**Who and why**
- Vegetable and beet growers, and their contractors, who want to weed between rows without herbicide, faster than a driver can steer by eye.

**Product**
- A tractor-mounted, camera-guided inter-row weeder: six crop rows at 650 mm, seven row units that each follow the ground.

**Work**
- Cuts at least 70% of each space between two rows and stays at least 50 mm from the plants.
- Holds its line within 25 mm at 8 km/h, on side slopes up to 10%.
- Takes out 200 mm of tractor drift each way, at 160 mm/s and with 17.6 kN.
- Each cutting tool meets up to 650 N of draught.
- Depth 20 to 70 mm, set by hand without tools against 1,500 N.
- Each unit follows rises of 150 mm and hollows of 50 mm.
- Passes over crops 400 mm tall.

**Tractor**
- ISO 730 category 2: lower pins 28 mm, 875 mm apart; upper pin 25.4 mm, 610 mm higher. Lower pins work at 560 mm and lift to 950 mm.
- Power take-off 540 rpm, 1 3/8 inch, six splines, guarded.
- 12 V socket, fused at 15 A. Many of these tractors have no spare oil outlet.

**Limits**
- At most 1,300 kg.
- Lifted: 250 mm under the tools, and through a shed door 5.5 m wide and 3 m high.
- Stands alone when unhitched, tools off the floor.
- Dust, rain, mud and hose washing.
- Stop control in the cab and on the machine; without power the steering stays where it is.

**Volume and maker**
- 150 a year.
- A farm-machinery works that cuts, bends, machines, welds and paints, with suppliers for castings, forgings, mouldings, springs, rubber, hydraulics and electronics.

## Design

**What the rows and the soil ask**

Six rows leave five spaces and a strip outside each outer row, hence seven units. With two or three knives on each I need 17. At 650 N apiece the draught is 11 kN, about a metre below the toolbars. That pull, and the side force, size the frame.

**Moving a ton sideways**

The toolbar can swing on arms or slide. Arms 600 mm long would do it, but they put about a ton of toolbars and units some 450 mm further behind the tractor. I choose a slide: a headstock on the linkage, and a carriage on one upper shaft and two lower ones, 670 mm apart in height.

Draught at soil level tips the carriage. The upper shaft takes 11 × 1.03 / 0.67 = 17 kN and the lower pair 28 kN. On the 70 mm upper shaft, two blocks with their middles 288 mm from the ears give 8.5 kN × 288 mm, or 73 MPa. Lifted, 700 kg of units about a metre behind it pull the other way with 10 kN, doubled on a bump, or about 90 MPa. Each 50 mm lower shaft sees 14 kN in the middle of the 599 mm between its seats, or 173 MPa; with the side force worked out below, one of them can reach 25 kN and 310 MPa. All three are of hardened, chromed shaft steel, in graphite-plugged bronze bushes with wipers. A weldment this wide can't be bored in line, so the lower bushes align themselves and the lower shafts lie in bolted seats, set after the carriage has been run from end to end.

For side force I assume knives pushed sideways half as hard as they are pulled, 5.5 kN. That acts about 1.65 m behind the cylinder and 1.27 m below it, and the twist brings the load on all bushes to about 50 kN, so friction at 0.1 adds 5 kN. With 1 kN of slope that makes 11.5 kN, inside the 17.6 kN asked. Knives pushed sideways as hard as they are pulled would need about 19 kN; on the push stroke the relief valve then opens and the carriage waits. An electric screw would need 17.6 kN × 0.16 m/s = 2.8 kW, or 235 A at 12 V. So it is oil: a 50/30 cylinder of 500 mm stroke. It pushes with 18.7 kN at 95 bar and pulls with 20.1 kN at 160 bar. The push side has its own relief valve, because the extended rod would buckle near 57 kN and I want a factor of three. With no oil outlet to count on, a 19 L/min pump runs off the power take-off, with tank and cooler on a shelf at the left. Pilot checks in the valve lock the cylinder when the current fails or either stop button is pressed.

The camera could sit on the headstock, but then every error of the slide sensor becomes an error at the plants. I hang it on the carriage, so it sees what the knives see. A boom takes it out over the last row, clear of the tractor's tyre.

**Two toolbars**

The main bar is 150 x 150 x 4 mm tube. Five knives outboard of the face plate twist it with 3.3 kN m, only 20 MPa. A 100 mm bar of the same wall would hold, but twist 3.5 times as far, and the knives hang a metre below.

The face plate stands on this bar from 578 to 910 mm each side of the middle, just where the clamp bolts of the units at 650 mm must cross. The slide sensor and cables lie over the middle. So the three middle units hang on a second bar 260 mm behind, on four welded spacers.

**Seven units that float**

A single trailing arm about 1 m long tilts by 8.6 degrees on a 150 mm rise. Across a 240 mm knife that is 36 mm of depth, nearly all of it. A parallelogram keeps the knives flat. Its links are 334 mm long and 224 mm apart, and swing 25 degrees each way from level. From their working slope of 10 degrees that gives 199 mm up and 83 mm down.

Three knives load a link with about 9.6 kN, or 12 MPa on two dry 20 mm bushes. Each link is a folded channel closed by a welded floor, since an open one would twist under side load.

With the links sloping down to the rear, draught lifts the unit by 3 × 650 × tan 10° = 344 N. A tension spring cancels that: 1,080 N along its line presses down with about 350 N. A screw in its rocker trims this.

Depth is set by a crank on an M20 x 2.5 screw, which moves the gauge wheel's leg in a folded column. At 1,500 N, thread, collar and disc spring take about 7.7 N m, or 90 N at the 85 mm crank. The thread locks itself.

Knives hang on ring tines of 35 x 15 mm 42CrMo4. At 650 N the top of the ring carries 426 N m, 325 MPa; a stone springs the tine back before a clamp rocks. The 40 mm crossbars stand on a corner in diamond windows. A set bolt at 35 kN presses two faces into the vee, which holds 2 × 24.7 kN × 13 mm = 640 N m against a knife's 470 N m.

**Making 150 a year**

That is 1,050 brackets and 2,100 links, too few for press tools or castings of this size. Frames are sawn S355 tube and laser-cut plate, with folds at the brake's own radii. Holes that must line up are cut small and reamed after welding. The 6,300 pivot bolts are worth cold heading, with a ground shank. The nut bears on the end of the shank, so no cheek is squeezed. Knives are 450 HB wear plate, folded and ground. Cylinder, pump, valve, cooler, wheels, bearings, camera and computer are bought.

Computer, fan and one valve coil draw 2.1 + 8 + 2.2 = 12.3 A. Cables to the carriage hang in loops under the wheel beam, long enough for the full stroke. The cylinder hoses stay on the headstock.

**Putting it together**

Headstock and carriage are welded and coated first. The cylinder is pinned to the headstock, the carriage offered up, the shafts pushed through, the seats set and the ends shimmed. Then come mast, stands, wheels and the loaded shelf. Row units are built whole on the bench and pinned into their brackets with three bolts each. For service, tools slide off the crossbars, a unit leaves on those three bolts, and the tank has a cleaning cover.

**Against the brief**

- Cut width: met, 499 of 650 mm in all five spaces, or 77%.
- Distance from the plants: met, 75 mm on the line and 50 mm when the machine is the full 25 mm off it. Wings 8 mm longer next to the plants would cut 515 mm, but then leave only 42 mm.
- Line within 25 mm at 8 km/h: missed at a long gap in the crop, elsewhere to be tested. I estimate that a unit gives 6 mm per kN of side load. One camera watches one row, so a long gap there leaves it blind. A second camera must watch the last row on the left, with its own boom and a second port on the computer. How it sees past the tank and hoses on that side, and how its cable crosses the slide, has to be worked out.
- Drift: met. The stroke gives 250 mm each way, and the frame wheels run 1,300 mm from the middle, midway between two rows. Forks, axles and pulse sensor must stay within 325 − 200 = 125 mm of the wheel's middle. Half the 120 mm tyre, 18 mm for mud, the fork's cheek and the end of the axle take 60 + 18 + 8 + 28 = 114 mm. At the full 200 mm that leaves 11 mm to the row, so the end of an axle can still brush the leaves of tall plants; whether the crop stands that, or the ends need smooth covers, is a question to the growers. With 195 mm tyres 80 mm further in, a tyre would reach a crop row after 147 mm, and the end of an axle after some 90 mm.
- Speed and force: to be tested. The oil gives 161 mm/s and 18.7 kN in the weaker direction, and 5 bar of back pressure in the return line would take 0.6 kN of that. With the push side's relief at 95 bar this leaves 18.7 − 0.6 = 18.1 kN, and the rod still carries no more than a third of its buckling load; at 90 bar only 17.1 kN would be left. The 11.5 kN that I expect to need is well covered.
- Depth: the wheel gives 12 to 110 mm. At full draught I expect the tine to lift its edge by about 30 mm, the price of a tine that springs back from stones. That leaves 110 − 30 = 80 mm in the hardest soil; a leg that rose 30 mm less would leave some 52 mm. The tine's lift is a guess, so 70 mm in such soil is to be tested. Hollows are missed there: at 70 mm only some 20 mm is left for them, not the 50 asked, and a deeper swing would leave 390 − 70 − 30 − 50 = 240 mm under the lifted tools, not 250: the growers must say which matters more there.
- Hand setting: met, by calculation, with 90 N at the crank against 1,500 N.
- Draught of 650 N on each knife: the crossbar's clamp holds, 640 N m against 470 N m. The tine's 325 MPa is under half the 750 MPa at which quenched and tempered 42CrMo4 of this thickness yields; its fatigue life, above all at the bolt holes, has to be worked out and tested.
- Ground following: rises met, 179 mm at the least, with the depth set to 20 mm. Hollows at 40 mm depth: 83 mm, which meets the 50 mm while the tine lifts less than 33 mm; at full draught that is to be tested. At 70 mm depth the unit already hangs lower and 53 mm is left, so more than 3 mm of lift, about a tenth of that at full draught, is enough to miss. Links that swung down to 28 degrees would allow for 18 mm of lift and still leave 251 mm under the lifted tools; only with more lift must the growers choose between hollows and lifted height. Links that stopped at 22 degrees would leave 37 mm. At full draught 3 × 650 × tan 25° = 909 N then lifts a unit that weighs about 980 N, so whether the spring, drawn up, still keeps it down in the hollow is to be tested.
- Crop height: met by the steelwork over the rows, with the hitch plates at 512 mm; how low the cable loops hang at the ends of the stroke is to be tested.
- Linkage, power take-off and 15 A: met, with 28 mm lower pins 875 mm apart, a 25.4 mm upper pin 610 mm higher, a guarded 540 rpm shaft on six 1 3/8 inch splines, and 12.3 A.
- Mass: missed. Headstock 381, frame wheels 24, carriage 349, stands 24 and seven units of about 100 kg make 1,480 kg. With about 10 kg more for the second camera and its boom, some 190 kg must come out of the frames and units, and their strength, stiffness and down force be worked out again.
- Under the tools when lifted: met, 390 − 40 − 83 = 267 mm.
- Shed door: met, 4.73 m wide and under 2.8 m high when lifted, so nothing folds.
- Standing alone: two drop-down feet and the frame wheels carry it nose down, with the lowest knife some 34 mm off the floor by calculation; stability and tool clearance are to be tested.
- Washing: camera, computer, sensors and stop button are IP65 or better; the fan, the valve's coils and the gasketed controller case are to be tested.
- Stopping: met, with a button on the controller case, one in the cab, and locked oil. The cab's button, latching like the one on the case, and its lead are bought loose and not in the model. They are packed with every machine and plug into a socket in the same circuit; while they are unplugged, the valve stays shut.

The model that follows has neither the second camera nor the lighter frames and units. It can't be released before both are worked out and drawn, the growers have answered on hollows at full depth and on brushed leaves, the links' swing is set to suit, and the tests named above are passed.

design.py (build123d, millimetres) builds the pieces and their assembly, and ends with product, the parts list, where each made piece names the folder of its shop programs. Its other words: bodies: what moves as one, the first standing still; joins: how the copies of a body hold; joints: a tree, each at 0 in the pose drawn; stops: copies that meet at the end of a range; loops: pins that close a linkage; couples: gears, screws, belts and cables; springs: their two ends; cables: drawn only; order: each copy with the way it comes from, and how far; show: about six seconds of the product at work; stands: false if it is held, hung or bolted down; mounted: what a wall, door or bench holds; digs: goes into the ground; carries: the load of its use; yearly: how many are made in a year; spec: the ratings, loads, sizes and flows of such a product; drives: what moves each axis; tools: tool points with their payload. Part 1 of 4:

FILE: design.py
"""Camera-guided inter-row weeder: a side-shift headstock, two toolbars and seven floating row units.

x runs to the right, y forward to the tractor, z up. x = 0 is the middle row unit, y = 0 the rear face of the main bar.
Heights are measured from the soil, on which the wheels run; the knives reach the floor, WORK_DEPTH under it.
"""
import math

from build123d import *


sin, cos, tan = (lambda a: math.sin(math.radians(a))), (lambda a: math.cos(math.radians(a))), (lambda a: math.tan(math.radians(a)))

# Stock plate, and the inside radius that the brake gives it
T2, T3, T5, T6, T8, T10, T13, T16, T19, T38, T50 = 1.9, 2.66, 4.76, 6.35, 7.94, 9.53, 12.7, 15.88, 19.05, 38.1, 50.8
BEND_R = {T3: 3, T5: 7, T6: 11}
CLEAR = {3: 3.4, 5: 5.5, 6: 6.6, 8: 9, 10: 11, 12: 13.5, 16: 17.5, 20: 22}  # clearance holes
HEX = {6: (10, 4), 8: (13, 5.3), 10: (16, 6.4), 12: (18, 7.5), 16: (24, 10), 20: (30, 12.5)}  # across flats, head height
NUT = {8: (6.8, 9.2), 10: (8.4, 11.4), 12: (10.8, 14.4), 16: (14.8, 19.6), 20: (18, 24)}  # height plain, with nylon ring
THIN_NUT = {10: 5, 12: 6}
CLOSE_HOLE = 12.3  # an M12 bolt locates the piece as well as holding it
PAD = (30, 24)  # a tapped block gives a screw its thread on a thin wall
G34, G34_PITCH = 26.44, 1.814  # pipe thread G 3/4

# Tubes: width, height, wall, corner radius
BAR_TUBE = (150, 150, 4, 10)
BEAM_TUBE = (120, 120, 6, 10)
SPACER_TUBE = (120, 120, 4, 10)
FRAME_TUBE = (100, 100, 5, 10)
ARCH_TUBE = (100, 100, 5, 10)
SHELF_TUBE = (60, 60, 3, 6)
LEG_TUBE = (90, 60, 3, 6)
TOOL_TUBE = (80, 80, 4, 8)
CROSS_TUBE = (40, 40, 5, 7)
HOLDER_TUBE = (70, 40, 4, 8)
CASE_TUBE = (200, 120, 4, 8)
BOOM_TUBE = (70, 70, 2, 5)
STAND_TUBE = (70, 70, 4, 8)
DROP_TUBE = (60, 60, 4, 8)

# Toolbars
ROW_PITCH = 650
BAR = BAR_TUBE[0]
BAR_Z = 1005
BAR_TOP = BAR_Z + BAR / 2
FACE_REAR = 100  # the face plate stands on the main bar
FACE_FRONT = FACE_REAR + T8
ARCH_FRONT = FACE_FRONT + ARCH_TUBE[1]
MAIN_BAR_X = (-2195, 2375)
REAR_BAR_HALF, REAR_STUB = 965, 220
REAR_OFFSET = 260  # the three middle units hang this far behind the others
SPACER_X = (-850, -325, 325, 850)

# Headstock, about its own middle
SHIFT, TRAVEL = 108, 250  # the carriage stands SHIFT right of the middle, and goes TRAVEL each way
END_GAP = 5  # the cylinder's own ends stop it so far short of the ears
FRAME_REAR = 290
FRAME_Y = FRAME_REAR + FRAME_TUBE[0] / 2
BEAM_Y, BEAM_Z, BEAM_LENGTH = FRAME_REAR + BEAM_TUBE[0] / 2, 820, 3430
BEAM_TOP, BEAM_BOTTOM, BEAM_FRONT = BEAM_Z + BEAM_TUBE[1] / 2, BEAM_Z - BEAM_TUBE[1] / 2, FRAME_REAR + BEAM_TUBE[0]
POST_X, KNEE_Z, TOP_Z, SHOULDER_SLOPE = 950, 1240, 1500, 26
SHOULDER_LENGTH = (TOP_Z - KNEE_Z) / sin(SHOULDER_SLOPE)
TOP_HALF = POST_X - SHOULDER_LENGTH * cos(SHOULDER_SLOPE)
KNEE_MITRE, TOP_MITRE = (90 - SHOULDER_SLOPE) / 2, SHOULDER_SLOPE / 2
KNEE_BLEND, KNEE_LEG, KNEE_TOE = 90, 70, 8

# Guides
SHAFT_PLAY, SHAFT_Y, SHAFT_RISE = 0.25, 240, 130  # chrome and the bushes' press leave 0.17 of the play
UPPER_SHAFT_Z = TOP_Z + FRAME_TUBE[1] / 2 + SHAFT_RISE
LOWER_SHAFT_Z, LOWER_SHAFT_X = BEAM_TOP + SHAFT_RISE, 480
TIGHT = 0.06  # bushes, wipers and knurls are so much larger than their seats
UPPER_LINING = (80, 40, 5)  # seat, length of the bush and of each wiper
LOWER_LINING = (75, 35, 7)  # a self-aligning bush
BLOCK, BLOCK_HEIGHT, BLOCK_FRONT, BLOCK_X = 50, 130, 60, 71
BLOCK_REAR = FACE_FRONT - SHAFT_Y
UPPER_EAR, EAR_BOSS, EAR_BOSS_D = T38, T8, 104
# The lower shafts lie in seats that are bolted to their ears, and set in line with the upper shaft
LOWER_EAR, EAR_TOE, EAR_HOLE, SEAT, SEAT_SIZE, SEAT_BOLTS, SEAT_HOLE = T19, 12, 56, T19, 120, 80, 15
# shaft, thickness of an ear with its bosses or seat, and its inner face
UPPER_GUIDE = (70, UPPER_EAR + 2 * EAR_BOSS, BLOCK_X + BLOCK / 2 + TRAVEL + END_GAP)
LOWER_GUIDE = (50, LOWER_EAR + SEAT, T50 / 2 + TRAVEL + END_GAP)
# Each shaft ends short of its welded ears: shims, 0 to 3 at each end, take up their span, and a set bolt at each end the play in the bore
SHAFT_SHIM, SHAFT_SET_BOLT = 1.5, 50
EAR_FOOT, EAR_SHOULDER = (FRAME_REAR - SHAFT_Y + 55, -SHAFT_RISE), (58, 55)  # the front edge of an upper ear
EAR_SET_WAY = (Vector(*EAR_SHOULDER) - Vector(*EAR_FOOT)).cross(Vector(0, 0, 1)).normalized()
EAR_SET = Plane(EAR_SET_WAY * EAR_SET_WAY.dot(Vector(*EAR_FOOT)) + Vector(0, 0, UPPER_EAR / 2), (0, 0, 1), EAR_SET_WAY)
SEAT_SET = Plane((0, SEAT_SIZE / 2, SEAT / 2), (1, 0, 0), (0, 1, 0))
NECK_BOLT_Z, NECK_THREAD, MAST_BOLT_Z, MAST_THREAD = 40, 26, 45, 19
LEAD_IN = 1

# Three-point linkage, ISO 730 category 2
HITCH_Y, HITCH_Z, HITCH_SPAN, MAST_HEIGHT = 760, 560, 875, 610  # the links lift to 950, which leaves 265 under the hanging knives
HITCH_WEB = (85, 405)  # from the lower pin, toward the wheel beam
LOWER_PIN_D, UPPER_PIN_D, LOWER_GAP, UPPER_GAP = 28, 25.4, 71, 60
LINCH_HOLE, LINCH_AT, LINCH_SWING, HITCH_PIN_TAIL = 8.5, 8, 170, 22  # for a linch pin 8 x 42, DIN 11023

# Shift cylinder 50/30 x 500
CYLINDER_Z, CYLINDER_Y, CYLINDER_BASE_X = 1253, (ARCH_FRONT + FRAME_REAR) / 2, POST_X
CYLINDER_CLOSED, CYLINDER_STROKE, CYLINDER_PIN_D, LUG_GAP = 705, 2 * TRAVEL, 25, 31
CYLINDER_PORTS, CYLINDER_PIN_TAIL, PIN_END_PLAY = (55, 591), 10, 0.5
CIRCLIP = (23.9, 1.3, 1.2, 4.4, 3)  # DIN 471, 25 mm: groove, its width, thickness, lug, back
ROD_PIN_X = CYLINDER_BASE_X - CYLINDER_CLOSED - CYLINDER_STROKE / 2

# Face plate
NECK_HALF, NECK_TOP, ARCH_TOP, ARCH_HALF, PLATE_HALF = 100, 1758, 1224, 578, 910
ARCH_BEAM_Z, NECK_POST_TOP, BLOCK_WAIST_Z = ARCH_TOP + ARCH_TUBE[0] / 2, 1605, 1090  # the frame before the plate
GUSSET_X = (-885, -545, 545, 885)
RIB_PIN = (FACE_REAR - 45, 1640)

# Slide sensor
SENSOR_Y, SENSOR_LENGTH, SENSOR_HEIGHT, SENSOR_SCREWS = 78, 880, 38, 910
SENSOR_Z = BAR_TOP + T13
CURSOR_TOP = SENSOR_Z + SENSOR_HEIGHT + 14
SENSOR_ARM_Y, SENSOR_ARM_SCREWS = 305, (345, 380)

# Mast and camera
PROFILE, PROFILE_WASHER = 45, (42, 26)
RAIL_DEPTH, RAIL_WALL, SLOT_LIP = 90, 3.5, 3.5  # a closed section, stiff against twist
MAST_REAR = SHAFT_Y + BLOCK_FRONT
MAST_FRONT = MAST_REAR + RAIL_DEPTH
MAST_FOOT, MAST_TOP = 1610, 2330
RUNG_Z = (1785, 1900)
BOOM_Z, BOOM_X, BOOM_BOLTS = 2120, (-90, 1810), 140  # its plate slides in the rails' slots, for heights of 1850 to 2235
BOOM_Y, BOOM_TIES = MAST_FRONT + T6 + BOOM_TUBE[0] / 2, (480, 830, 1180)
CAMERA_X, CAMERA_AT, CAMERA_WIDTH = 2.5 * ROW_PITCH, (78, -20), 110  # over the last row, clear of the tractor's tyre; its clamp slides along the boom
CAMERA_CLAMP, CAMERA_SCREWS = (60, BOOM_TUBE[1] + 10), 30  # bolt pitches
CAMERA_TILT, TILT_RANGE = 40, 15  # it tilts about its rear screws, so far each way in the slots of the front ones
UPRIGHT_X, UPRIGHT_Z, UPRIGHT_SCREWS = -137, (660, 1645), (BAR_Z - 40, BAR_Z + 40)

# Frame wheels 590 x 120. They run midway between two rows; up to the crop's height, all of a wheel and its fork stays within 115 of its middle
WHEEL_X, WHEEL_Y, WHEEL_R, WHEEL_WIDTH, WHEEL_GAP = 1300, 365, 295, 120, 156
TREAD_GROOVES, TREAD_ZIGZAGS, TREAD_SLANT, TREAD_GROOVE = (-18, 18), 24, 14, (7, 6)  # depth, width
WHEEL_FORK_Y = (250, 450)
STRAP_PITCH = BEAM_TUBE[0] + 14
WHEEL_CLAMP = (120, STRAP_PITCH)  # bolt pitches
SCRAPER_Z, SCRAPER_BOLT_X, SCRAPER_BOLT_Z, SCRAPER_HOLES = (552, 710), 50, 662, 160  # the blade stands 9 off the tread; its slots give 16 each way
PULSE_R = 60

# Shelf, tank, cooler and controller
SHELF_X, SHELF_Y, SHELF_Z = (-1900, -1010), (300, 860), 1128
SHELF_POST_X, SHELF_ARM_Y = (-1600, -1035), SHELF_Y[0] + 12
SHELF_POST_TOP = SHELF_Z - T3 - SHELF_TUBE[1]
TANK_X, TANK_REAR, TANK_LENGTH, TANK_DEPTH, TANK_HEIGHT = -1658, 315, 456, 260, 322
TANK_Z = SHELF_Z + T13
TANK_INSET = 3
RAIL_Y, RAIL_SCREWS = (45, 215), 340
FILLER, DRAIN = (-90, 100), (130, 80)
SUCTION, RETURN, SUMP = (165, 70), (20, 150), (-120, 130)
BAFFLE_X, BAFFLE_GAP, BAFFLE_TOP = 95, 60, 210
COVER_AT, COVER_D, COVER_OPENING, COVER_PCD = (-100, 200), 170, 120, 146  # for cleaning
SOCKET_D, SOCKET_LENGTH = 40, 20
HOSE_TAIL, HOSE_BORE, STRAINER_LENGTH, ELBOW_R = 30, 19, 180, 35
GUARD_X, GUARD_LENGTH = TANK_X + TANK_LENGTH / 2 + 1, 372
VENTS, VENT_PITCH, VENT = 15, 19, (322, 10)
COOLER_AT, COOLER_SCREWS = (-1255, 372), 180
VALVE_AT, VALVE_SCREWS = (-1225, 750), 60
COMPUTER_AT, COMPUTER_SCREWS = (-1460, 770), 120
CASE_AT, CASE_FLOOR, CASE_HEIGHT, CASE_SCREWS = (-1765, 710), T10, 90, (220, 90)
LID, LID_SCREWS, GASKET, GASKET_SET = (232, 152), (108, 136), 2, 1.7
BOARD, BOARD_SCREWS, STANDOFF, STANDOFF_STUD = (160, 90, 2), (150, 80), 10, 5
GLAND_PITCH, GLAND_Z = 31, 55
TERMINALS = {"J1": (-59, 22), "J2": (-33, 22), "J3": (-8, 22), "J4": (13, 22), "J5": (34, 22), "J6": (56, 22), "J7": (-33, -34)}
INLET_PEGS = (16.04, -3.18)  # of J1, a Molex Mega-Fit header: their pitch, and their place from its middle
STOP_AT = (0, -10)
HOSE_POST_AT, HOSE_POST_D, HOSE_POST_LENGTH, HOSE_POST_HOLE = (SHELF_POST_X[1], 440), 22, 860, 22.5
HOSE_GUIDE_Z, HOSE_GUIDE_ROD, HOSE_GUIDE_LEG, HOSE_GUIDE_R = 1690, 10, 65, 40
FILTER_AT, FILTER_SCREWS = 320, 410  # along the left shoulder
BEAM_TIES, BAR_TIES, TIE, BAR_CABLES_Y = (-850, -300, 260, 650, 1030), (-410, 30, 410), (9, 1.8), 36
PUMP_Z, PUMP_SCREWS, PTO_LENGTH = 640, (110, 90), 1010  # level with a category 2 power take-off
PUMP_PORTS, PUMP_STUB = (40, 100), (102, 176)  # suction and pressure, and the splines, along its axis

# Parallelogram
PIVOT_Y, PIVOT_RISE = -60, 112
LINK, LINK_SLOPE, LINK_SWING = 334, 10, 25  # it swings LINK_SWING each way from level
LINK_WIDTH, LINK_BACK, LINK_DEPTH = 110, 22, 34
LINK_TONGUE, LINK_FLOOR = 84, LINK_WIDTH - 2 * T5 - 0.2  # widths of the back and of the floor where they are welded across the bosses
LINK_DRAIN = (8, 14)  # diameter, and place from each end of the floor
BOSS_D, BOSS_LENGTH, BUSH_D, BUSH_FLANGE = 34, 170, 23, 1.5
CHEEK_GAP, PIVOT_D, PIVOT_PLAY = 174, 20, 0.05
PIVOT_NECK, PIVOT_KNURL, PIVOT_LEAD, PIVOT_GROOVE = 21, 6, (0.5, 1.5), (18, 10)
PIVOT_SHANK, PIVOT_THREAD, PIVOT_BLANK, PIVOT_HEAD = CHEEK_GAP + 2 * T6 + 0.3, 27, 14.7, (30, 12)
BRACKET_HEIGHT, BRACKET_DEPTH = 294, 94
CLAMP_BOLTS, HORN = (108, BAR + 14), (50, 62)
REAR_PIVOT_Y, REAR_PIVOT_Z = PIVOT_Y - LINK * cos(LINK_SLOPE), BAR_Z - LINK * sin(LINK_SLOPE)
FRONT_PINS = [(PIVOT_Y, BAR_Z + PIVOT_RISE), (PIVOT_Y, BAR_Z - PIVOT_RISE), (PIVOT_Y, BAR_Z)]  # upper link, lower link, spring rocker
REAR_PINS = [(REAR_PIVOT_Y, REAR_PIVOT_Z + PIVOT_RISE), (REAR_PIVOT_Y, REAR_PIVOT_Z - PIVOT_RISE), (REAR_PIVOT_Y - 85, REAR_PIVOT_Z + 58)]
# The spring rises from the lower arm of a rocker to the rear box. A screw in the upper arm bears on the bracket and sets the down force:
# 350 N in work as drawn, 290 N with the hook 6 further back, 510 N with it 18 further forward
SPRING_D, SPRING_WIRE, SPRING_COILS, SPRING_FREE = 50, 9, 30, 409  # it pulls 105 N on the lower stop and 1080 N in work; with the hook 6 further back it is 3 slack on that stop
ROCKER_ARMS, ROCKER_BAR, ROCKER_GAP, ROCKER_HUB, ROCKER_SCREW = (62, 55), 20, SPRING_D + 4, (26.9, 3.2, CHEEK_GAP - 2), 90
ROCKER_PIN = (7, 12, 65)  # bore, outside, length
SPRING_HOOK = (PIVOT_Y, BAR_Z - ROCKER_ARMS[0])
SPRING_EYES = [(d + SPRING_WIRE) / 2 for d in (ROCKER_PIN[1], PIVOT_GROOVE[0])]  # from the middle of each hook's wire to that of the rocker's pin, and of the grooved bolt
SPRING_FITTED = math.dist(SPRING_HOOK, REAR_PINS[2]) + sum(SPRING_EYES)

# Parking stands, stowed before the ends of the main bar. With the machine lifted, each leg is drawn out, swung down and back against the bar, and pinned.
# The machine then rests nose down on both feet and the frame wheels, and all knives hang 30 or more above the floor
STAND_X, STAND_Z, STAND_GAP, STAND_LOCK_R, STAND_HOLE = 2130, 1010, STAND_TUBE[0] + 3, 120, 20.5
STAND_STOWED, STAND_RAKE, PARKED_TILT = 8, 32, 7  # under level; behind plumb; of the whole machine
STAND_Y = BAR - BAR_TUBE[3] + (STAND_TUBE[0] / 2 + BAR_TUBE[3] + (STAND_Z - BAR_Z + BAR / 2 - BAR_TUBE[3]) * sin(STAND_RAKE)) / cos(STAND_RAKE)  # parked, it bears on the bar's corner
STAND_SWING = 90 - STAND_STOWED + STAND_RAKE
STAND_TAIL, STAND_LENGTH, STAND_STOP = 45, 800, (90, 140)  # along the leg, from its pivot
DROP_LENGTH, DROP_PIN, DROP_TRAVEL, FOOT_MITRE, FOOT_SIZE = 670, 755, 480, STAND_RAKE + PARKED_TILT, (120, 100)
DROP_END = STAND_LENGTH + STAND_TUBE[0] / 2 * tan(FOOT_MITRE)

# Column and gauge wheel; heights run up the raked column from the axle
RAKE, AXLE_Y, GAUGE_R, GAUGE_WIDTH = 20, -335, 155, 120
FORK_GAP, FORK_TOP = 140, 185
LEG_FOOT, LEG_TOP, LEG_PLAY, DEPTH_RANGE = FORK_TOP + T8, 790, 1.1, (-30, 75)
COLUMN_Z, COLUMN_HALF, COLUMN_BOLT_X, COLUMN_LUGS = (470, 900), 103, 80, (875, 655, 497)
COLUMN_FRONT = LEG_TUBE[1] / 2 + LEG_PLAY
COLUMN_REAR = -COLUMN_FRONT - T5
BOX_Z, BOX_FRONT, BOX_REAR = (625, 920), 290, COLUMN_FRONT + T13
STOP_Z, STOP_LUG, NIPPLE_Z = 720, (12, 40), 815
CAP_TOP = COLUMN_Z[1] + T13
THRUST_TOP, THRUST_BOLTS = CAP_TOP + T10, 66
SCREW_D, SCREW_PITCH, SCREW_TIP, SCREW_TOP, JOURNAL_D = 20, 2.5, 745, 982, 16
JOURNAL_TOP, STUD_D, STUD_RELIEF = 960, 12, (9.4, 2.65)
COLLAR_D, COLLAR_Z = 30, (CAP_TOP - 10, CAP_TOP)
DISC_SPRING, DISC_SPRING_SET = (16.3, 31.5, 0.8), 1.3  # the nut on the hub presses it flat and goes back two flats: 590 N
HUB_D, HUB_Z, CRANK_PIN_Z, HUB_SLOT = 32, (THRUST_TOP + DISC_SPRING_SET, 963), 953, (6.35, 16)  # the hub floats 3 each way on its pin
CRANK_Z, CRANK_R = 934, 85

# Tool beam
TOOL_Z, TOOL_END = 680, -1380
TOOL_START = AXLE_Y + COLUMN_REAR / cos(RAKE) - (TOOL_Z - GAUGE_R) * tan(RAKE)  # where it meets the column
TOOL_LENGTH = TOOL_START - TOOL_END - T10
FIRST_SLOT, SLOT_PITCH, SLOTS = -735, 110, 6
SLOT_X = [TOOL_START - FIRST_SLOT + SLOT_PITCH * i for i in range(SLOTS)]
SLOT_PLAY, SLOT_R = 1.5, 5.5  # the largest tube of EN 10219 still has 0.8 in a coated window
SLOT_SHIFT = SLOT_PLAY * sin(45)  # the set bolt presses the bar into the far vee
CROSS_CORNER = CROSS_TUBE[0] * sin(45) - CROSS_TUBE[3] * (math.sqrt(2) - 1)
FLANGE_HOLES = [(0, 108), (-72, -27), (72, -27)]
CROSSBAR_LENGTH = {"Short": 330, "Middle": 440, "Long": 610}
EXTENDED = 4  # the unit that carries a second beam
# unit (7: the second beam), slot, left end, length
CROSSBARS = [
    (0, 1, -110, "Middle"), (0, 2, -395, "Middle"), (0, 3, -310, "Long"), (0, 5, -165, "Short"),
    (1, 1, -180, "Short"), (1, 3, -260, "Long"), (1, 4, -295, "Long"), (1, 5, -165, "Short"),
    (2, 1, -120, "Short"), (2, 2, -150, "Middle"), (2, 3, -310, "Long"), (2, 4, -330, "Long"), (2, 5, -165, "Short"),
    (3, 0, -200, "Short"), (3, 1, -140, "Middle"), (3, 2, -280, "Middle"), (3, 3, -255, "Middle"), (3, 4, -250, "Long"), (3, 5, -160, "Short"),
    (4, 2, -280, "Long"), (4, 3, -285, "Long"), (4, 4, -230, "Long"), (4, 5, -165, "Short"), (7, 3, -270, "Long"),
    (5, 1, -285, "Short"), (5, 3, -420, "Long"), (5, 5, -220, "Short"),
    (6, 0, -395, "Middle"), (6, 2, -395, "Middle"), (6, 4, -150, "Short")]

# Tools: the knives cut 499 of each 650 between the rows, and stay 75 or more from the crop.
# unit, slot, holder's place on the bar, side of the tine, side of the knife's upright plate, knife
TOOLS = [
    (0, 3, -85, 1, -1, "Left"), (0, 1, 155, -1, 1, "Right"),
    (1, 1, -155, 1, -1, "Left"), (1, 5, 65, -1, 1, "Middle"), (1, 3, 155, -1, 1, "Right"),
    (2, 1, -65, -1, -1, "Left"), (2, 2, 155, -1, 1, "Right"),
    (3, 2, -210, -1, 1, "Left"), (3, 5, -65, -1, 1, "Middle"), (3, 3, 155, -1, 1, "Right"),
    (4, 3, -240, 1, 1, "Middle"), (4, 5, 95, -1, 1, "Middle"),
    (5, 1, -240, 1, 1, "Middle"), (5, 5, -95, 1, -1, "Middle"), (5, 3, 95, -1, 1, "Middle"),
    (6, 0, -210, -1, 1, "Left"), (6, 2, -65, -1, 1, "Left")]
HOLDER_Z = (418, 716)
HOLDER_DRAIN = 16  # lets out the rain that comes in at the crossbar's windows
TINE_X, TINE_WIDTH, TINE_THICK, TINE_BOLTS = 45, 35, 15, 48  # 800 N at the edge lift it out of the soil, before a clamp rocks or the shank yields
TINE_ROOT, TINE_CURL, TINE_BACK, TINE_RING, TINE_TAIL = (42, -45), 95, 80, 123, -305
TINE_Z = HOLDER_Z[0] + TINE_THICK / 2
TAIL_Z = TINE_Z + 2 * TINE_CURL - 2 * TINE_RING
SHANK_Y, SHANK_BOLTS, SHANK_WIDTH, SHANK_THICK, SHANK_R, SHANK_X, SHANK_FOOT = TINE_TAIL + 45, 42, 70, 12, 42, 64, 100
SHANK_STUD, STUD_HOLE = 70, (5, 58)  # the front bolt stands up through the tine, with a linch pin over its nut
SHANK_Z = TAIL_Z - (TINE_THICK + SHANK_THICK) / 2
WINGS = {"Right": (-205, 67), "Left": (205, -67), "Middle": (-127, 127)}  # reach of the front and the rear wing
EDGE_ROOT, EDGE_SWEEP, WING_TIP, BEVEL, LAND, WORK_DEPTH = 35, 35, 25, 25, 0.4, 40
KNIFE_X, KNIFE_Y = SHANK_X + (SHANK_THICK + T5) / 2, SHANK_Y + 70  # the front edge of the knife's upright plate
KNIFE_LENGTH, KNIFE_HEIGHT, KNIFE_R, KNIFE_RELIEF = 240, (280, 235), 12, 24
KNIFE_BOLT_Z, SPARE_Z, SPARE_Y, SPARE_PITCH = (120, 220), 180, -190, 40
STRIP_TOOL, STRIP_SLOPE, STRIP_LENGTH, STRIP_DROP = 8, 12, 660, 45

# Finger wheel
FINGER_TOOL, FINGER_LEAN, FINGERS, FINGER_R, FINGER_THICK, FINGER_ROUND = 16, 40, 14, 155, 12, 3.5
FINGER_Y, FINGER_FOLD_Z, FINGER_REACH = -225, 145, 45  # from the knife's spare holes; the fingers run 15 in the soil
FINGER_PIVOT, FINGER_TOP, FINGER_ARM_WIDTH = 42, 62, 44  # the arm is clamped at both ends: swung by 50 degrees, it sets the fingers 170 to the left, in the row
SPIKES, SPIKE_ROOT, SPIKE_LENGTH, SPIKE_WIDTH = 6, 58, 72, (26, 8)  # they bite 25 deep
FINGER_HUB, FINGER_FLANGE, FINGER_BOLT_R, FINGER_SPACER, FINGER_SLEEVE = (46, 36), (96, 10), 36, 16, (6.25, 9)
DISC_SLEEVE = (8.4, 12, 11)  # the bolts clamp these, which leaves the disc 8% squeezed
DISC_HOLE, HUB_PLAY = DISC_SLEEVE[1] + 0.4, 0.6
BEARING, BEARING_SEAT = (12, 32, 10), 31.98  # sealed 6201, tight in the turning hub


def rounded(*corners):
    """A polygon; a corner's third number is its radius."""
    with BuildSketch() as shape:
        Polygon(*[c[:2] for c in corners], align=None)
        for c in corners:
            if len(c) > 2:
                fillet(shape.vertices().sort_by_distance((c[0], c[1], 0))[0], c[2])
    return shape.sketch


def mirrored(*half):
    """The corners of an outline from those of its right half."""
    return [*half, *[(-c[0], *c[1:]) for c in reversed(half) if c[0]]]


def folded(t, radius, *points):
    """The section of a sheet or bar, bent along its middle line."""
    with BuildSketch() as shape:
        with BuildLine():
            FilletPolyline(*points, radius=radius + t / 2)
        trace(line_width=t)
    return shape.sketch.clean()


def hollow(w, h, wall, r):
    """The section of a rectangular tube."""
    with BuildSketch() as shape:
        RectangleRounded(w, h, r)
        RectangleRounded(w - 2 * wall, h - 2 * wall, r - wall, mode=Mode.SUBTRACT)
    return shape.sketch


def sweep_section(plane, section, start, end, mode=Mode.ADD):
    """Extrudes a section along the plane's normal, from start to end."""
    extrude(plane.offset(start) * section, end - start, dir=plane.z_dir, mode=mode)


def trim(plane, outline):
    """Keeps what lies inside an outline, seen along the plane's normal."""
    sweep_section(plane, outline, -1000, 1000, Mode.INTERSECT)


def drill(plane, d, *points, depth=None):
    """Holes along the plane's normal: right through, or so deep under the plane."""
    with BuildSketch() as circles:
        with Locations(*points):
            Circle(d / 2)
    sweep_section(plane, circles.sketch, -(depth or 1000), 0 if depth else 1000, Mode.SUBTRACT)


def tap_blind(plane, d, pitch, thread, *points):
    """Blind threads under the plane, with the tap drill three pitches deeper."""
    drill(plane, d - pitch, *points, depth=thread + 3 * pitch)
    drill(plane, d, *points, depth=thread)


def turned(*corners):
    """Revolves a half section (radius, height) about z."""
    revolve(Plane.XZ * rounded(*corners), Axis.Z)


def grid(dx, dy, x=0, y=0):
    """Four points on a rectangle, or two where a pitch is zero."""
    return list(dict.fromkeys((x + i * dx / 2, y + j * dy / 2) for j in (1, -1) for i in (-1, 1)))


def sawn(tube, length, start=0, end=0):
    """A tube along x; its ends are mitred about z."""
    half = tube[0]
    sweep_section(Plane.YZ, hollow(*tube), -half, length + half)
    trim(Plane.XY, rounded((-half * tan(start), -half), (length - half * tan(end), -half), (length + half * tan(end), half), (half * tan(start), half)))


def in_column(y, z):
    """A point of a row unit in the column's own directions."""
    return (y - AXLE_Y) * cos(RAKE) + (z - GAUGE_R) * sin(RAKE), (z - GAUGE_R) * cos(RAKE) - (y - AXLE_Y) * sin(RAKE)


def facing(axis, at):
    """The plane at that coordinate whose normal is +y (sketch x, y = z, x) or -y (x, z)."""
    return Plane.ZX.offset(at) if axis > 0 else Plane.XZ.offset(-at)


# ---------------------------------------------------------------- headstock

def make_wheel_beam():
    with BuildPart() as beam:
        sawn(BEAM_TUBE, BEAM_LENGTH)
    return beam.part


def make_beam_end():
    half = BEAM_TUBE[0] / 2
    with BuildPart() as plate:
        extrude(rounded(*mirrored((half, half, 10), (half, -half), (30, -135, 20))), T10, dir=(0, 0, 1))
        drill(Plane.XY, 22, (0, -100))  # lashing eye
        drill(Plane.XY, 10, (0, -45))  # vent and drain
    return plate.part


def make_post():
    with BuildPart() as post:
        sawn(FRAME_TUBE, KNEE_Z - BEAM_TOP, end=KNEE_MITRE)
    return post.part


def make_shoulder():
    with BuildPart() as shoulder:
        sawn(FRAME_TUBE, SHOULDER_LENGTH, -KNEE_MITRE, TOP_MITRE)
    return shoulder.part


def make_top_tube():
    with BuildPart() as tube:
        sawn(FRAME_TUBE, 2 * TOP_HALF, -TOP_MITRE, TOP_MITRE)
    return tube.part


def make_knee_gusset():
    """Rounds the inner corner between a post and its shoulder."""
    up, toe = Vector(cos(SHOULDER_SLOPE), sin(SHOULDER_SLOPE)) * KNEE_LEG, Vector(sin(SHOULDER_SLOPE), -cos(SHOULDER_SLOPE)) * KNEE_TOE
    with BuildPart() as gusset:
        extrude(rounded((0, 0), (up.X, up.Y), (up.X + toe.X, up.Y + toe.Y), (KNEE_TOE, -KNEE_TOE * tan(KNEE_MITRE), KNEE_BLEND), (KNEE_TOE, -KNEE_LEG), (0, -KNEE_LEG)), T8, dir=(0, 0, 1))
    return gusset.part


def shaft_ear(thick, leg, *outline):
    """Sits over the rear top corner of a frame tube, with a leg down its rear wall."""
    rear = FRAME_REAR - SHAFT_Y
    extrude(rounded((rear, -SHAFT_RISE), *outline, (rear - 30, -SHAFT_RISE - leg), (rear, -SHAFT_RISE - leg)), thick, dir=(0, 0, 1))


def bore_seat(part, d):
    """A bore about z, with a lead-in on top."""
    drill(Plane.XY, d, (0, 0))
    chamfer(part.edges().filter_by(GeomType.CIRCLE).filter_by(lambda e: abs(e.radius - d / 2) < 0.01).sort_by(Axis.Z)[-1], LEAD_IN)


def make_upper_shaft_ear():
    with BuildPart() as ear:
        shaft_ear(UPPER_EAR, FRAME_TUBE[1] - FRAME_TUBE[3], EAR_FOOT, (*EAR_SHOULDER, 30), (0, 82, 30), (-60, 50, 30), (-50, -80, 40))
        bore_seat(ear, UPPER_GUIDE[0])
        drill(EAR_SET, 12, (0, 0), depth=SHAFT_SET_BOLT)
    return ear.part


def make_ear_boss():
    with BuildPart() as boss:
        with BuildSketch():
            Circle(EAR_BOSS_D / 2)
            Circle(UPPER_GUIDE[0] / 2 + 0.5, mode=Mode.SUBTRACT)
        extrude(amount=EAR_BOSS)
    return boss.part


def make_lower_shaft_ear():
    """Spans the top and the rear wall of the wheel beam, so that its welds end in the tube's corners."""
    half, front = SEAT_SIZE / 2 + 2, BEAM_FRONT - SHAFT_Y
    with BuildPart() as ear:
        shaft_ear(LOWER_EAR, BEAM_TUBE[1], (front, -SHAFT_RISE), (front, EAR_TOE - SHAFT_RISE), (half, -half, 30), (half, half, 14), (-half, half, 14), (-half, -half, 30))
        drill(Plane.XY, EAR_HOLE, (0, 0))
        drill(Plane.XY, 12, *grid(SEAT_BOLTS, SEAT_BOLTS))
    return ear.part


def make_shaft_seat():
    with BuildPart() as seat:
        with BuildSketch():
            RectangleRounded(SEAT_SIZE, SEAT_SIZE, 14)
        extrude(amount=SEAT)
        drill(Plane.XY, SEAT_HOLE, *grid(SEAT_BOLTS, SEAT_BOLTS))
        bore_seat(seat, LOWER_GUIDE[0])
        drill(SEAT_SET, 10, (0, 0), depth=SHAFT_SET_BOLT)
    return seat.part


def shaft_profile(d, ear, face):
    """Both ends taper a little, to enter the wipers and bushes."""
    r, end = (d - SHAFT_PLAY) / 2, face + ear - SHAFT_SHIM
    return [(r - 0.4, -end), (r, 3 - end), (r, end - 3), (r - 0.4, end)]


def guide_shaft(d, ear, face):
    half = face + ear - SHAFT_SHIM
    with BuildPart() as shaft:
        turned((0, -half), *shaft_profile(d, ear, face), (0, half))
        for end in (Plane.XY, Plane.YX):
            tap_blind(end.offset(half), 16, 2, 32, (0, 0))
    return shaft.part


def make_upper_guide_shaft():
    return guide_shaft(*UPPER_GUIDE)


def make_lower_guide_shaft():
    return guide_shaft(*LOWER_GUIDE)


def make_shaft_washer():
    with BuildPart() as washer:
        with BuildSketch():
            Circle(UPPER_GUIDE[0] / 2 + 5)
            Circle(CLEAR[16] / 2, mode=Mode.SUBTRACT)
        extrude(amount=T8)
    return washer.part


def make_lower_hitch_plate():
    """A strut from the pin up to the wheel beam, whose front and underside it holds. The cables pass through its notch."""
    front, rear, cables = BEAM_FRONT - HITCH_Y, FRAME_REAR + 12 - HITCH_Y, BEAM_Y - HITCH_Y
    bottom, top = BEAM_BOTTOM - HITCH_Z, BEAM_TOP - 12 - HITCH_Z
    notch = [(cables + 18, bottom), (cables + 18, bottom - 14, 6), (cables - 18, bottom - 14, 6), (cables - 18, bottom)]
    with BuildPart() as plate:
        extrude(rounded((front, top), (front, bottom), *notch, (rear, bottom), (rear, bottom - 40, 15), (front + 25, bottom - 52, 150), (14, -64, 44), (64, 14, 44),
                        (front + 85, top - 85, 150), (front + 14, top)), T13, dir=(0, 0, 1))
        drill(Plane.XY, LOWER_PIN_D + 0.5, (0, 0))
    return plate.part


def make_hitch_web():
    """Joins a pair of lower hitch plates into an H section, which takes the side load."""
    with BuildPart() as web:
        with BuildSketch():
            Rectangle(LOWER_GAP, HITCH_WEB[1] - HITCH_WEB[0], align=(Align.CENTER, Align.MIN))
        extrude(amount=T5)
    return web.part


def make_upper_hitch_plate():
    """One leg runs up to the top tube, the other down to the wheel beam, whose front it spans from corner to corner."""
    tube, beam = FRAME_REAR + FRAME_TUBE[0] - HITCH_Y, BEAM_FRONT - HITCH_Y
    high, top, bottom = (z - HITCH_Z - MAST_HEIGHT for z in (TOP_Z, BEAM_TOP, BEAM_BOTTOM))
    with BuildPart() as plate:
        extrude(rounded((tube, high + 40), (tube, high - 38), (-30, 0, 50), (beam, top), (beam, bottom), (70, 0, 42)), T10, dir=(0, 0, 1))
        drill(Plane.XY, UPPER_PIN_D + 0.4, (0, 0))
    return plate.part


PIN_SIZES = {"Lower hitch pin": (LOWER_PIN_D, LOWER_GAP + 2 * T13, HITCH_PIN_TAIL), "Upper hitch pin": (UPPER_PIN_D, UPPER_GAP + 2 * T10, HITCH_PIN_TAIL),
             "Cylinder pin": (CYLINDER_PIN_D, LUG_GAP + 2 * T13, CYLINDER_PIN_TAIL)}
PIN_COLLAR, PIN_HEAD, PIN_PLAY = 4, 8, 0.1


def pin_profile(d, grip, tail):
    """From the tip to the head."""
    r, tip = (d - PIN_PLAY) / 2, -grip - tail
    return [(r - 1, tip), (r, tip + 3), (r, 0), (d / 2 + PIN_COLLAR, 0), (d / 2 + PIN_COLLAR, PIN_HEAD)]


def hitch_pin(d, grip, tail):
    with BuildPart() as pin:
        turned((0, -grip - tail), *pin_profile(d, grip, tail), (0, PIN_HEAD))
        drill(Plane.YZ, LINCH_HOLE, (0, -grip - LINCH_AT))
    return pin.part


def make_lower_hitch_pin():
    return hitch_pin(*PIN_SIZES["Lower hitch pin"])


def make_upper_hitch_pin():
    return hitch_pin(*PIN_SIZES["Upper hitch pin"])


def make_cylinder_pin():
    d, grip, tail = PIN_SIZES["Cylinder pin"]
    groove, width, near = *CIRCLIP[:2], -grip - PIN_END_PLAY
    with BuildPart() as pin:
        turned((0, -grip - tail), *pin_profile(d, grip, tail), (0, PIN_HEAD))
        revolve(Plane.XZ * rounded((groove / 2, near), (d, near), (d, near - width), (groove / 2, near - width)), Axis.Z, mode=Mode.SUBTRACT)
    return pin.part


def make_screw_pad():
    with BuildPart() as pad:
        with BuildSketch():
            RectangleRounded(*PAD, 3)
        extrude(amount=T13)
        drill(Plane.XY, 8, (0, 0))
    return pad.part


def make_cylinder_lug():
    reach = FRAME_REAR - CYLINDER_Y
    with BuildPart() as lug:
        extrude(rounded(*mirrored((28, -30, 25), (28, 30), (38, reach))), T13, dir=(0, 0, 1))
        drill(Plane.XY, CYLINDER_PIN_D, (0, 0))
    return lug.part


def make_pump_plate():
    with BuildPart() as plate:
        extrude(rounded(*mirrored((75, -65, 15), (75, BEAM_Z - PUMP_Z + 20, 10))), T10, dir=(0, 0, 1))
        drill(Plane.XY, CLEAR[10], *grid(*PUMP_SCREWS))
    return plate.part


def make_sensor_arm():
    rise = CURSOR_TOP - BEAM_TOP - T13 + T5 / 2
    with BuildPart() as arm:
        sweep_section(Plane.YZ, folded(T5, BEND_R[T5], (SENSOR_ARM_SCREWS[1] + 15, T5 / 2), (SENSOR_ARM_Y, T5 / 2), (SENSOR_ARM_Y, rise), (SENSOR_Y - 15, rise)), -15, 15)
        drill(Plane.XY, CLEAR[8], *[(0, y) for y in SENSOR_ARM_SCREWS])
        drill(Plane.XY, CLEAR[6], (0, SENSOR_Y))
    return arm.part


# ---------------------------------------------------------------- frame wheels

def make_wheel_fork_cheek():
    rear, front, top = WHEEL_FORK_Y[0] - WHEEL_Y, WHEEL_FORK_Y[1] - WHEEL_Y, BEAM_BOTTOM - T13 - WHEEL_R
    with BuildPart() as cheek:
        extrude(rounded((rear, top), (rear, top - 130), (-45, -42, 36), (42, -42, 36), (front, top)), T8, dir=(0, 0, 1))
        drill(Plane.XY, 20.5, (0, 0))
        drill(Plane.XY, 12, (0, PULSE_R))  # M12 x 1 for the pulse sensor
    return cheek.part


def make_wheel_fork_top():
    with BuildPart() as top:
        with BuildSketch():
            with Locations((0, sum(WHEEL_FORK_Y) / 2 - BEAM_Y)):
                RectangleRounded(WHEEL_GAP + 2 * T8 + 16, WHEEL_FORK_Y[1] - WHEEL_FORK_Y[0], 6)
        extrude(amount=T13)
        drill(Plane.XY, CLEAR[12], *grid(*WHEEL_CLAMP))
    return top.part


def make_scraper_carrier():
    with BuildPart() as bar:
        with BuildSketch():
            RectangleRounded(WHEEL_GAP + 2 * T8, 56, 4)
        extrude(amount=T16)
        drill(Plane.XY, 16, *grid(2 * SCRAPER_BOLT_X, 0))
    return bar.part


def make_scraper():
    low, high = (z - SCRAPER_BOLT_Z for z in SCRAPER_Z)
    with BuildPart() as blade:
        with BuildSketch():
            add(rounded(*mirrored((96, low, 12), (96, high, 12))))
            with Locations((0, low + 18 - 400)):
                Circle(400, mode=Mode.SUBTRACT)  # follows the tread
            with Locations(*grid(2 * SCRAPER_BOLT_X, 0)):
                SlotOverall(50, CLEAR[16], rotation=90, mode=Mode.SUBTRACT)
        extrude(amount=T5)
        drill(Plane.XY, CLEAR[8], *grid(SCRAPER_HOLES, 0, 0, low + 20))
    return blade.part


# ---------------------------------------------------------------- shelf, tank and cooler guard

def make_shelf():
    with BuildPart() as shelf:
        rear, front = SHELF_Y[0] + T3 / 2, SHELF_Y[1] - T3 / 2
        sweep_section(Plane.YZ, folded(T3, BEND_R[T3], (rear, -32), (rear, -T3 / 2), (front, -T3 / 2), (front, -32)), *SHELF_X)
        drill(Plane.XY, CLEAR[10], *[p for y in RAIL_Y for p in grid(RAIL_SCREWS, 0, TANK_X, TANK_REAR + y)])
        drill(Plane.XY, HOSE_POST_HOLE, HOSE_POST_AT)
        drill(Plane.XY, SOCKET_D + 14, (TANK_X + SUMP[0], TANK_REAR + SUMP[1]))
        drill(Plane.XY, CLEAR[8], *grid(COOLER_SCREWS, 0, *COOLER_AT), *grid(VALVE_SCREWS, 0, *VALVE_AT))
        drill(Plane.XY, CLEAR[6], *grid(*CASE_SCREWS, *CASE_AT), *grid(COMPUTER_SCREWS, 0, *COMPUTER_AT))
    return shelf.part


def make_shelf_arm():
    with BuildPart() as arm:
        sawn(SHELF_TUBE, SHELF_Y[1] - SHELF_ARM_Y - 12)
        for wall, d in ((1, HOSE_POST_HOLE), (-1, CLEAR[10])):
            drill(facing(wall, wall * SHELF_TUBE[1] / 2), d, (0, HOSE_POST_AT[1] - SHELF_ARM_Y)[::wall], depth=10)
    return arm.part


def make_shelf_post():
    with BuildPart() as post:
        sawn(SHELF_TUBE, SHELF_POST_TOP - BEAM_TOP - T13)
    return post.part


def strap(hole):
    with BuildPart() as plate:
        with BuildSketch():
            RectangleRounded(SHELF_TUBE[0] + 6, STRAP_PITCH + 36, 10)
        extrude(amount=T13)
        drill(Plane.XY, hole, *grid(0, STRAP_PITCH))
    return plate.part


def make_shelf_foot():
    return strap(12)


def make_beam_strap():
    return strap(CLEAR[12])


def wrap(height):
    """Bottom, rear wall and top in one fold, open to the front."""
    return folded(T3, BEND_R[T3], (TANK_DEPTH, T3 / 2), (T3 / 2, T3 / 2), (T3 / 2, height - T3 / 2), (TANK_DEPTH, height - T3 / 2))


def wrap_inside(height):
    gap = T3 + 0.2
    return rounded((gap, gap, BEND_R[T3]), (TANK_DEPTH, gap), (TANK_DEPTH, height - gap), (gap, height - gap, BEND_R[T3]))


def make_tank_shell():
    with BuildPart() as shell:
        sweep_section(Plane.YZ, wrap(TANK_HEIGHT), -TANK_LENGTH / 2, TANK_LENGTH / 2)
        drill(Plane.XY.offset(TANK_HEIGHT), 27, FILLER, depth=10)
        drill(Plane.XY.offset(T3), 27, SUMP, depth=10)
    return shell.part


def make_tank_wall():
    """The front wall and both ends, welded into the shell."""
    x, y = TANK_LENGTH / 2 - TANK_INSET - T3 / 2, TANK_DEPTH - TANK_INSET - T3 / 2
    with BuildPart() as wall:
        sweep_section(Plane.XY, folded(T3, BEND_R[T3], (-x, 0), (-x, y), (x, y), (x, 0)), 0, TANK_HEIGHT)
        trim(Plane.YZ, wrap_inside(TANK_HEIGHT))
        drill(Plane.YZ.offset(10 - x), 27, DRAIN, depth=20)
        drill(Plane.XZ, 27, SUCTION, RETURN)
        drill(Plane.XZ, COVER_OPENING, COVER_AT)
    return wall.part


def make_tank_baffle():
    """The returning oil has to pass round it to reach the suction port."""
    front = TANK_DEPTH - TANK_INSET - T3
    with BuildPart() as baffle:
        extrude(rounded((BAFFLE_GAP, T3 + 0.2), (front, T3 + 0.2), (front, BAFFLE_TOP), (BAFFLE_GAP, BAFFLE_TOP, 20)), T3, dir=(0, 0, 1))
    return baffle.part


COVER_HOLES = [(COVER_PCD / 2 * cos(a), COVER_PCD / 2 * sin(a)) for a in range(0, 360, 60)]


def cover_blank(t, hole, opening):
    with BuildPart() as plate:
        with BuildSketch():
            Circle(COVER_D / 2)
            if opening:
                Circle(COVER_OPENING / 2, mode=Mode.SUBTRACT)
        extrude(amount=t)
        drill(Plane.XY, hole, *COVER_HOLES)
    return plate.part


def make_cover_ring():
    return cover_blank(T10, 6, True)


def make_cover_gasket():
    return cover_blank(GASKET, CLEAR[6], True)


def make_tank_cover():
    return cover_blank(T5, CLEAR[6], False)


def make_tank_rail():
    with BuildPart() as rail:
        with BuildSketch():
            RectangleRounded(RAIL_SCREWS + 70, 40, 6)
        extrude(amount=T13)
        drill(Plane.XY, 10, *grid(RAIL_SCREWS, 0))
    return rail.part


def make_tank_socket():
    with BuildPart() as socket:
        with BuildSketch():
            Circle(SOCKET_D / 2)
            Circle(G34 / 2, mode=Mode.SUBTRACT)  # G 3/4
        extrude(amount=SOCKET_LENGTH)
    return socket.part


def make_cooler_guard():
    height = TANK_HEIGHT + T13
    with BuildPart() as guard:
        sweep_section(Plane.YZ, wrap(height), 0, GUARD_LENGTH)
        with BuildSketch(Plane.XZ):
            with Locations((10 + VENT[0] / 2, height / 2)):
                with GridLocations(0, VENT_PITCH, 1, VENTS):
                    SlotOverall(*VENT)
        extrude(amount=10, both=True, mode=Mode.SUBTRACT)
        drill(Plane.XY.offset(10), CLEAR[8], *grid(COOLER_SCREWS, 0, COOLER_AT[0] - GUARD_X, COOLER_AT[1] - TANK_REAR), depth=10)
    return guard.part


def make_guard_end():
    with BuildPart() as end:
        extrude(wrap_inside(TANK_HEIGHT + T13), T3, dir=(0, 0, 1))
    return end.part


def make_hose_post():
    with BuildPart() as post:
        with BuildSketch():
            Circle(HOSE_POST_D / 2)
        extrude(amount=HOSE_POST_LENGTH)
        tap_blind(Plane.YX, 10, 1.5, 22, (0, 0))
    return post.part


def make_hose_guide():
    leg, r = HOSE_GUIDE_LEG, HOSE_GUIDE_R
    with BuildPart() as guide:
        with BuildLine(Plane.YZ):
            Line((0, -r), (leg, -r))
            ThreePointArc((leg, -r), (leg + r, 0), (leg, r))
            Line((leg, r), (0, r))
        with BuildSketch(Plane.XZ), Locations((0, -r)):
            Circle(HOSE_GUIDE_ROD / 2)
        sweep()
    return guide.part


# ---------------------------------------------------------------- controller

LID_HOLES = [(i * LID_SCREWS[0], j * LID_SCREWS[1] / 2) for i in (-1, 0, 1) for j in (-1, 1)]
GLAND_X = [GLAND_PITCH * (i - 2.5) for i in range(6)]


def make_case_floor():
    with BuildPart() as floor:
        with BuildSketch():
            RectangleRounded(CASE_SCREWS[0] + 20, CASE_TUBE[1] + 12, 8)
        extrude(amount=CASE_FLOOR)
        drill(Plane.XY, 6, *grid(*CASE_SCREWS))
        tap_blind(Plane.XY.offset(CASE_FLOOR), 3, 0.5, STANDOFF_STUD + 0.8, *grid(*BOARD_SCREWS))  # blind, so that the case stays sealed
    return floor.part


def make_case_wall():
    with BuildPart() as wall:
        extrude(hollow(*CASE_TUBE), CASE_HEIGHT)
        drill(facing(1, CASE_TUBE[1] / 2), 16, *[(GLAND_Z, x) for x in GLAND_X], depth=10)  # M16 x 1.5
        drill(Plane.YZ.offset(CASE_TUBE[0] / 2), 16, (0, GLAND_Z), depth=10)
    return wall.part


def lid_blank(t, hole, window):
    with BuildPart() as plate:
        with BuildSketch():
            RectangleRounded(*LID, 8)
            if window:
                RectangleRounded(CASE_TUBE[0] - 2 * CASE_TUBE[2], CASE_TUBE[1] - 2 * CASE_TUBE[2], 4, mode=Mode.SUBTRACT)
            else:
                with Locations(STOP_AT):
                    Circle(22.3 / 2, mode=Mode.SUBTRACT)  # panel hole of a 22 mm button
        extrude(amount=t)
        drill(Plane.XY, hole, *LID_HOLES)
    return plate.part


def make_case_rim():
    return lid_blank(T6, 5, True)


def make_case_gasket():
    return lid_blank(GASKET, CLEAR[5], True)


def make_case_lid():
    return lid_blank(T3, CLEAR[5], False)


def make_driver_board():
    with BuildPart() as board:
        with BuildSketch():
            Rectangle(*BOARD[:2])
        extrude(amount=BOARD[2])
        drill(Plane.XY, 3.2, *grid(*BOARD_SCREWS))
        drill(Plane.XY, 3, *grid(INLET_PEGS[0], 0, TERMINALS["J1"][0], TERMINALS["J1"][1] + INLET_PEGS[1]))
    return board.part


# ---------------------------------------------------------------- carriage

def make_main_bar():
    with BuildPart() as bar:
        sawn(BAR_TUBE, MAIN_BAR_X[1] - MAIN_BAR_X[0])
    return bar.part


def make_rear_bar():
    with BuildPart() as bar:
        sawn(BAR_TUBE, 2 * REAR_BAR_HALF)
    return bar.part


def make_rear_bar_stub():
    with BuildPart() as bar:
        sawn(BAR_TUBE, REAR_STUB)
    return bar.part


def make_bar_spacer():
    with BuildPart() as spacer:
        sawn(SPACER_TUBE, REAR_OFFSET - BAR)
    return spacer.part

def make_bar_cap():
    with BuildPart() as cap:
        with BuildSketch():
            RectangleRounded(BAR - 4, BAR - 4, BAR_TUBE[3] - 2)
        extrude(amount=T5)
        drill(Plane.XY, 6, (0, 12 - BAR / 2))  # vent and drain
    return cap.part


def make_face_plate():
    with BuildPart() as plate:
        with BuildSketch():
            add(rounded(*mirrored((PLATE_HALF, BAR_TOP), (872, 1280, 25), (170, 1438, 30), (NECK_HALF + 6, 1540, 120), (NECK_HALF, NECK_TOP, 20))))
            with BuildLine():
                ThreePointArc((-ARCH_HALF, BAR_TOP), (0, ARCH_TOP), (ARCH_HALF, BAR_TOP))
                Line((ARCH_HALF, BAR_TOP), (-ARCH_HALF, BAR_TOP))
            make_face(mode=Mode.SUBTRACT)
        extrude(amount=T8, dir=(0, 0, 1))
        drill(Plane.XY, CLEAR[12], *grid(2 * BLOCK_X, 2 * NECK_BOLT_Z, 0, UPPER_SHAFT_Z))
    return plate.part


def make_neck_post():
    """With the arch beams and the lower blocks it carries the lifted units' pull on the upper shaft."""
    with BuildPart() as post:
        sawn(ARCH_TUBE, NECK_POST_TOP - ARCH_TOP)
    return post.part


def make_arch_beam():
    with BuildPart() as beam:
        sawn(ARCH_TUBE, LOWER_SHAFT_X - (T50 + ARCH_TUBE[0]) / 2)
    return beam.part


def make_gusset():
    with BuildPart() as gusset:
        extrude(rounded((12 - FACE_REAR, 0), (-12, 0), (0, 12), (0, 98), (-55, 80, 40)), T10, dir=(0, 0, 1))
    return gusset.part


def make_neck_rib():
    plate = FACE_REAR - RIB_PIN[0]
    with BuildPart() as rib:
        extrude(rounded((plate, 62), (-38, 45, 35), (-38, -60, 35), (10, -160, 60), (plate - 15, -257), (plate, -257)), T13, dir=(0, 0, 1))
        drill(Plane.XY, LOWER_PIN_D + 0.5, (0, 0))  # lifting pin
    return rib.part


def make_upper_slide_block():
    with BuildPart() as block:
        with BuildSketch():
            with Locations(((BLOCK_FRONT + BLOCK_REAR) / 2, 0)):
                Rectangle(BLOCK_FRONT - BLOCK_REAR, BLOCK_HEIGHT)
            Circle(UPPER_LINING[0] / 2, mode=Mode.SUBTRACT)
        extrude(amount=BLOCK / 2, both=True)
        chamfer(block.edges().filter_by(GeomType.CIRCLE).sort_by(Axis.Z)[-1], LEAD_IN)
        tap_blind(Plane.ZY.offset(-BLOCK_REAR), 12, 1.75, NECK_THREAD, *grid(0, 2 * NECK_BOLT_Z))
        tap_blind(Plane.YZ.offset(BLOCK_FRONT), 8, 1.25, MAST_THREAD, *grid(2 * MAST_BOLT_Z, 0))
    return block.part


def make_lower_slide_block():
    """It saddles the main bar, whose front it spans from corner to corner, and rises to close the end of the arch beam."""
    bar, saddle, foot = BAR - SHAFT_Y, BAR_TOP - LOWER_SHAFT_Z, BAR_TOP - BAR - LOWER_SHAFT_Z
    front, top = ARCH_FRONT - SHAFT_Y, ARCH_TOP + ARCH_TUBE[0] + 6 - LOWER_SHAFT_Z
    with BuildPart() as block:
        extrude(rounded((bar, foot), (56, foot, 50), (56, 42, 45), (front, BLOCK_WAIST_Z - LOWER_SHAFT_Z, 60), (front, top), (BLOCK_REAR, top), (BLOCK_REAR, saddle), (bar, saddle)), T50, dir=(0, 0, 1))
        bore_seat(block, LOWER_LINING[0])
    return block.part


def slot_outline(h):
    """An 8 mm T-slot in the face x = h."""
    half = [(h, 4), (h - SLOT_LIP, 4), (h - SLOT_LIP, 10), (h - 6.5, 10), (h - 12.5, 4)]
    return [(x, -y) for x, y in half] + half[::-1]


def profile_section():
    """Outline and voids of the 45 mm aluminium profile with four slots."""
    h = PROFILE / 2
    side = [(h - 1.5, -h), (h, 1.5 - h), *slot_outline(h)]
    quarter_turns = [(1, 0), (0, 1), (-1, 0), (0, -1)]
    outline = [(x * c - y * s, x * s + y * c) for c, s in quarter_turns for x, y in side]
    return outline, [grid_corners(12, 12)] + [grid_corners(6, 6, x, y) for x, y in grid(PROFILE - 12, PROFILE - 12)]


def rail_section():
    """Outline and voids of the 45 x 90 profile: closed sides, and a slot in each narrow face."""
    w, h = PROFILE / 2, RAIL_DEPTH / 2
    end = [(w, h - 1.5), (w - 1.5, h), *[(-y, x) for x, y in slot_outline(h)], (1.5 - w, h), (-w, h - 1.5)]
    cell = grid_corners(PROFILE - 2 * RAIL_WALL, RAIL_DEPTH - 2 * (12.5 + RAIL_WALL))
    return end + [(-x, -y) for x, y in end], [cell] + [grid_corners(6, 6, x, y) for x, y in grid(PROFILE - 12, RAIL_DEPTH - 12)]


def grid_corners(dx, dy, x=0, y=0):
    return [(x + i * dx / 2, y + j * dy / 2) for i, j in ((-1, -1), (1, -1), (1, 1), (-1, 1))]


def profile(outline, voids, start, end):
    sweep_section(Plane.XY, rounded(*outline), start, end)
    for void in voids:
        sweep_section(Plane.XY, rounded(*void), start, end, Mode.SUBTRACT)


def make_mast_rail():
    with BuildPart() as rail:
        profile(*rail_section(), MAST_FOOT, MAST_TOP)
        drill(Plane.XZ, CLEAR[8], *grid(0, 2 * MAST_BOLT_Z, 0, UPPER_SHAFT_Z))
    return rail.part


def make_camera_boom():
    with BuildPart() as boom:
        sawn(BOOM_TUBE, BOOM_X[1] - BOOM_X[0])
    return boom.part


def make_boom_plate():
    """Carries the boom, and ties the heads of the rails together."""
    with BuildPart() as plate:
        with BuildSketch():
            RectangleRounded(2 * BLOCK_X + PROFILE, BOOM_BOLTS + 50, 8)
        extrude(amount=T6)
        drill(Plane.XY, CLEAR[8], *grid(2 * BLOCK_X, BOOM_BOLTS))
    return plate.part


def make_upright():
    with BuildPart() as upright:
        profile(*profile_section(), *UPRIGHT_Z)
        drill(Plane.XZ, CLEAR[8], *[(0, z) for z in UPRIGHT_SCREWS])
    return upright.part


def make_mast_rung():
    with BuildPart() as rung:
        with BuildSketch():
            RectangleRounded(2 * BLOCK_X + PROFILE, 26, 4)
        extrude(amount=T5)
        drill(Plane.XY, CLEAR[8], *grid(2 * BLOCK_X, 0))
    return rung.part


def make_profile_washer():
    """Bridges the slot, so that a bolt bears on the profile's corners and not on its lips."""
    with BuildPart() as washer:
        with BuildSketch():
            RectangleRounded(*PROFILE_WASHER, 4)
        extrude(amount=T5)
        drill(Plane.XY, CLEAR[8], (0, 0))
    return washer.part


def make_camera_bracket():
    """Its back is clamped on the boom; the camera tilts between its cheeks."""
    x, half, reach = (CAMERA_WIDTH + T5) / 2, CAMERA_CLAMP[1] / 2 + 14, CAMERA_WIDTH
    pivot = (CAMERA_AT[0] - CAMERA_SCREWS / 2 * cos(CAMERA_TILT), CAMERA_AT[1] + CAMERA_SCREWS / 2 * sin(CAMERA_TILT))
    with BuildSketch() as slot:
        with BuildLine(mode=Mode.PRIVATE) as swing:
            CenterArc(pivot, CAMERA_SCREWS, -CAMERA_TILT - TILT_RANGE, 2 * TILT_RANGE)
        SlotArc(swing.edge(), CLEAR[6])
    with BuildPart() as bracket:
        sweep_section(Plane.XY, folded(T5, BEND_R[T5], (-x, reach), (-x, T5 / 2), (x, T5 / 2), (x, reach)), -half, half)
        trim(Plane.YZ, rounded((0, -half), (reach, -half, 15), (reach, 0, 15), (35, half, 15), (0, half)))
        drill(Plane.XZ, CLEAR[8], *grid(*CAMERA_CLAMP))
        drill(Plane.YZ, CLEAR[6], pivot)
        sweep_section(Plane.YZ, slot.sketch, -CAMERA_WIDTH, CAMERA_WIDTH, Mode.SUBTRACT)
    return bracket.part


def make_camera_strap():
    with BuildPart() as plate:
        with BuildSketch():
            RectangleRounded(CAMERA_CLAMP[0] + 28, CAMERA_CLAMP[1] + 28, 8)
        extrude(amount=T6)
        drill(Plane.XY, CLEAR[8], *grid(*CAMERA_CLAMP))
    return plate.part
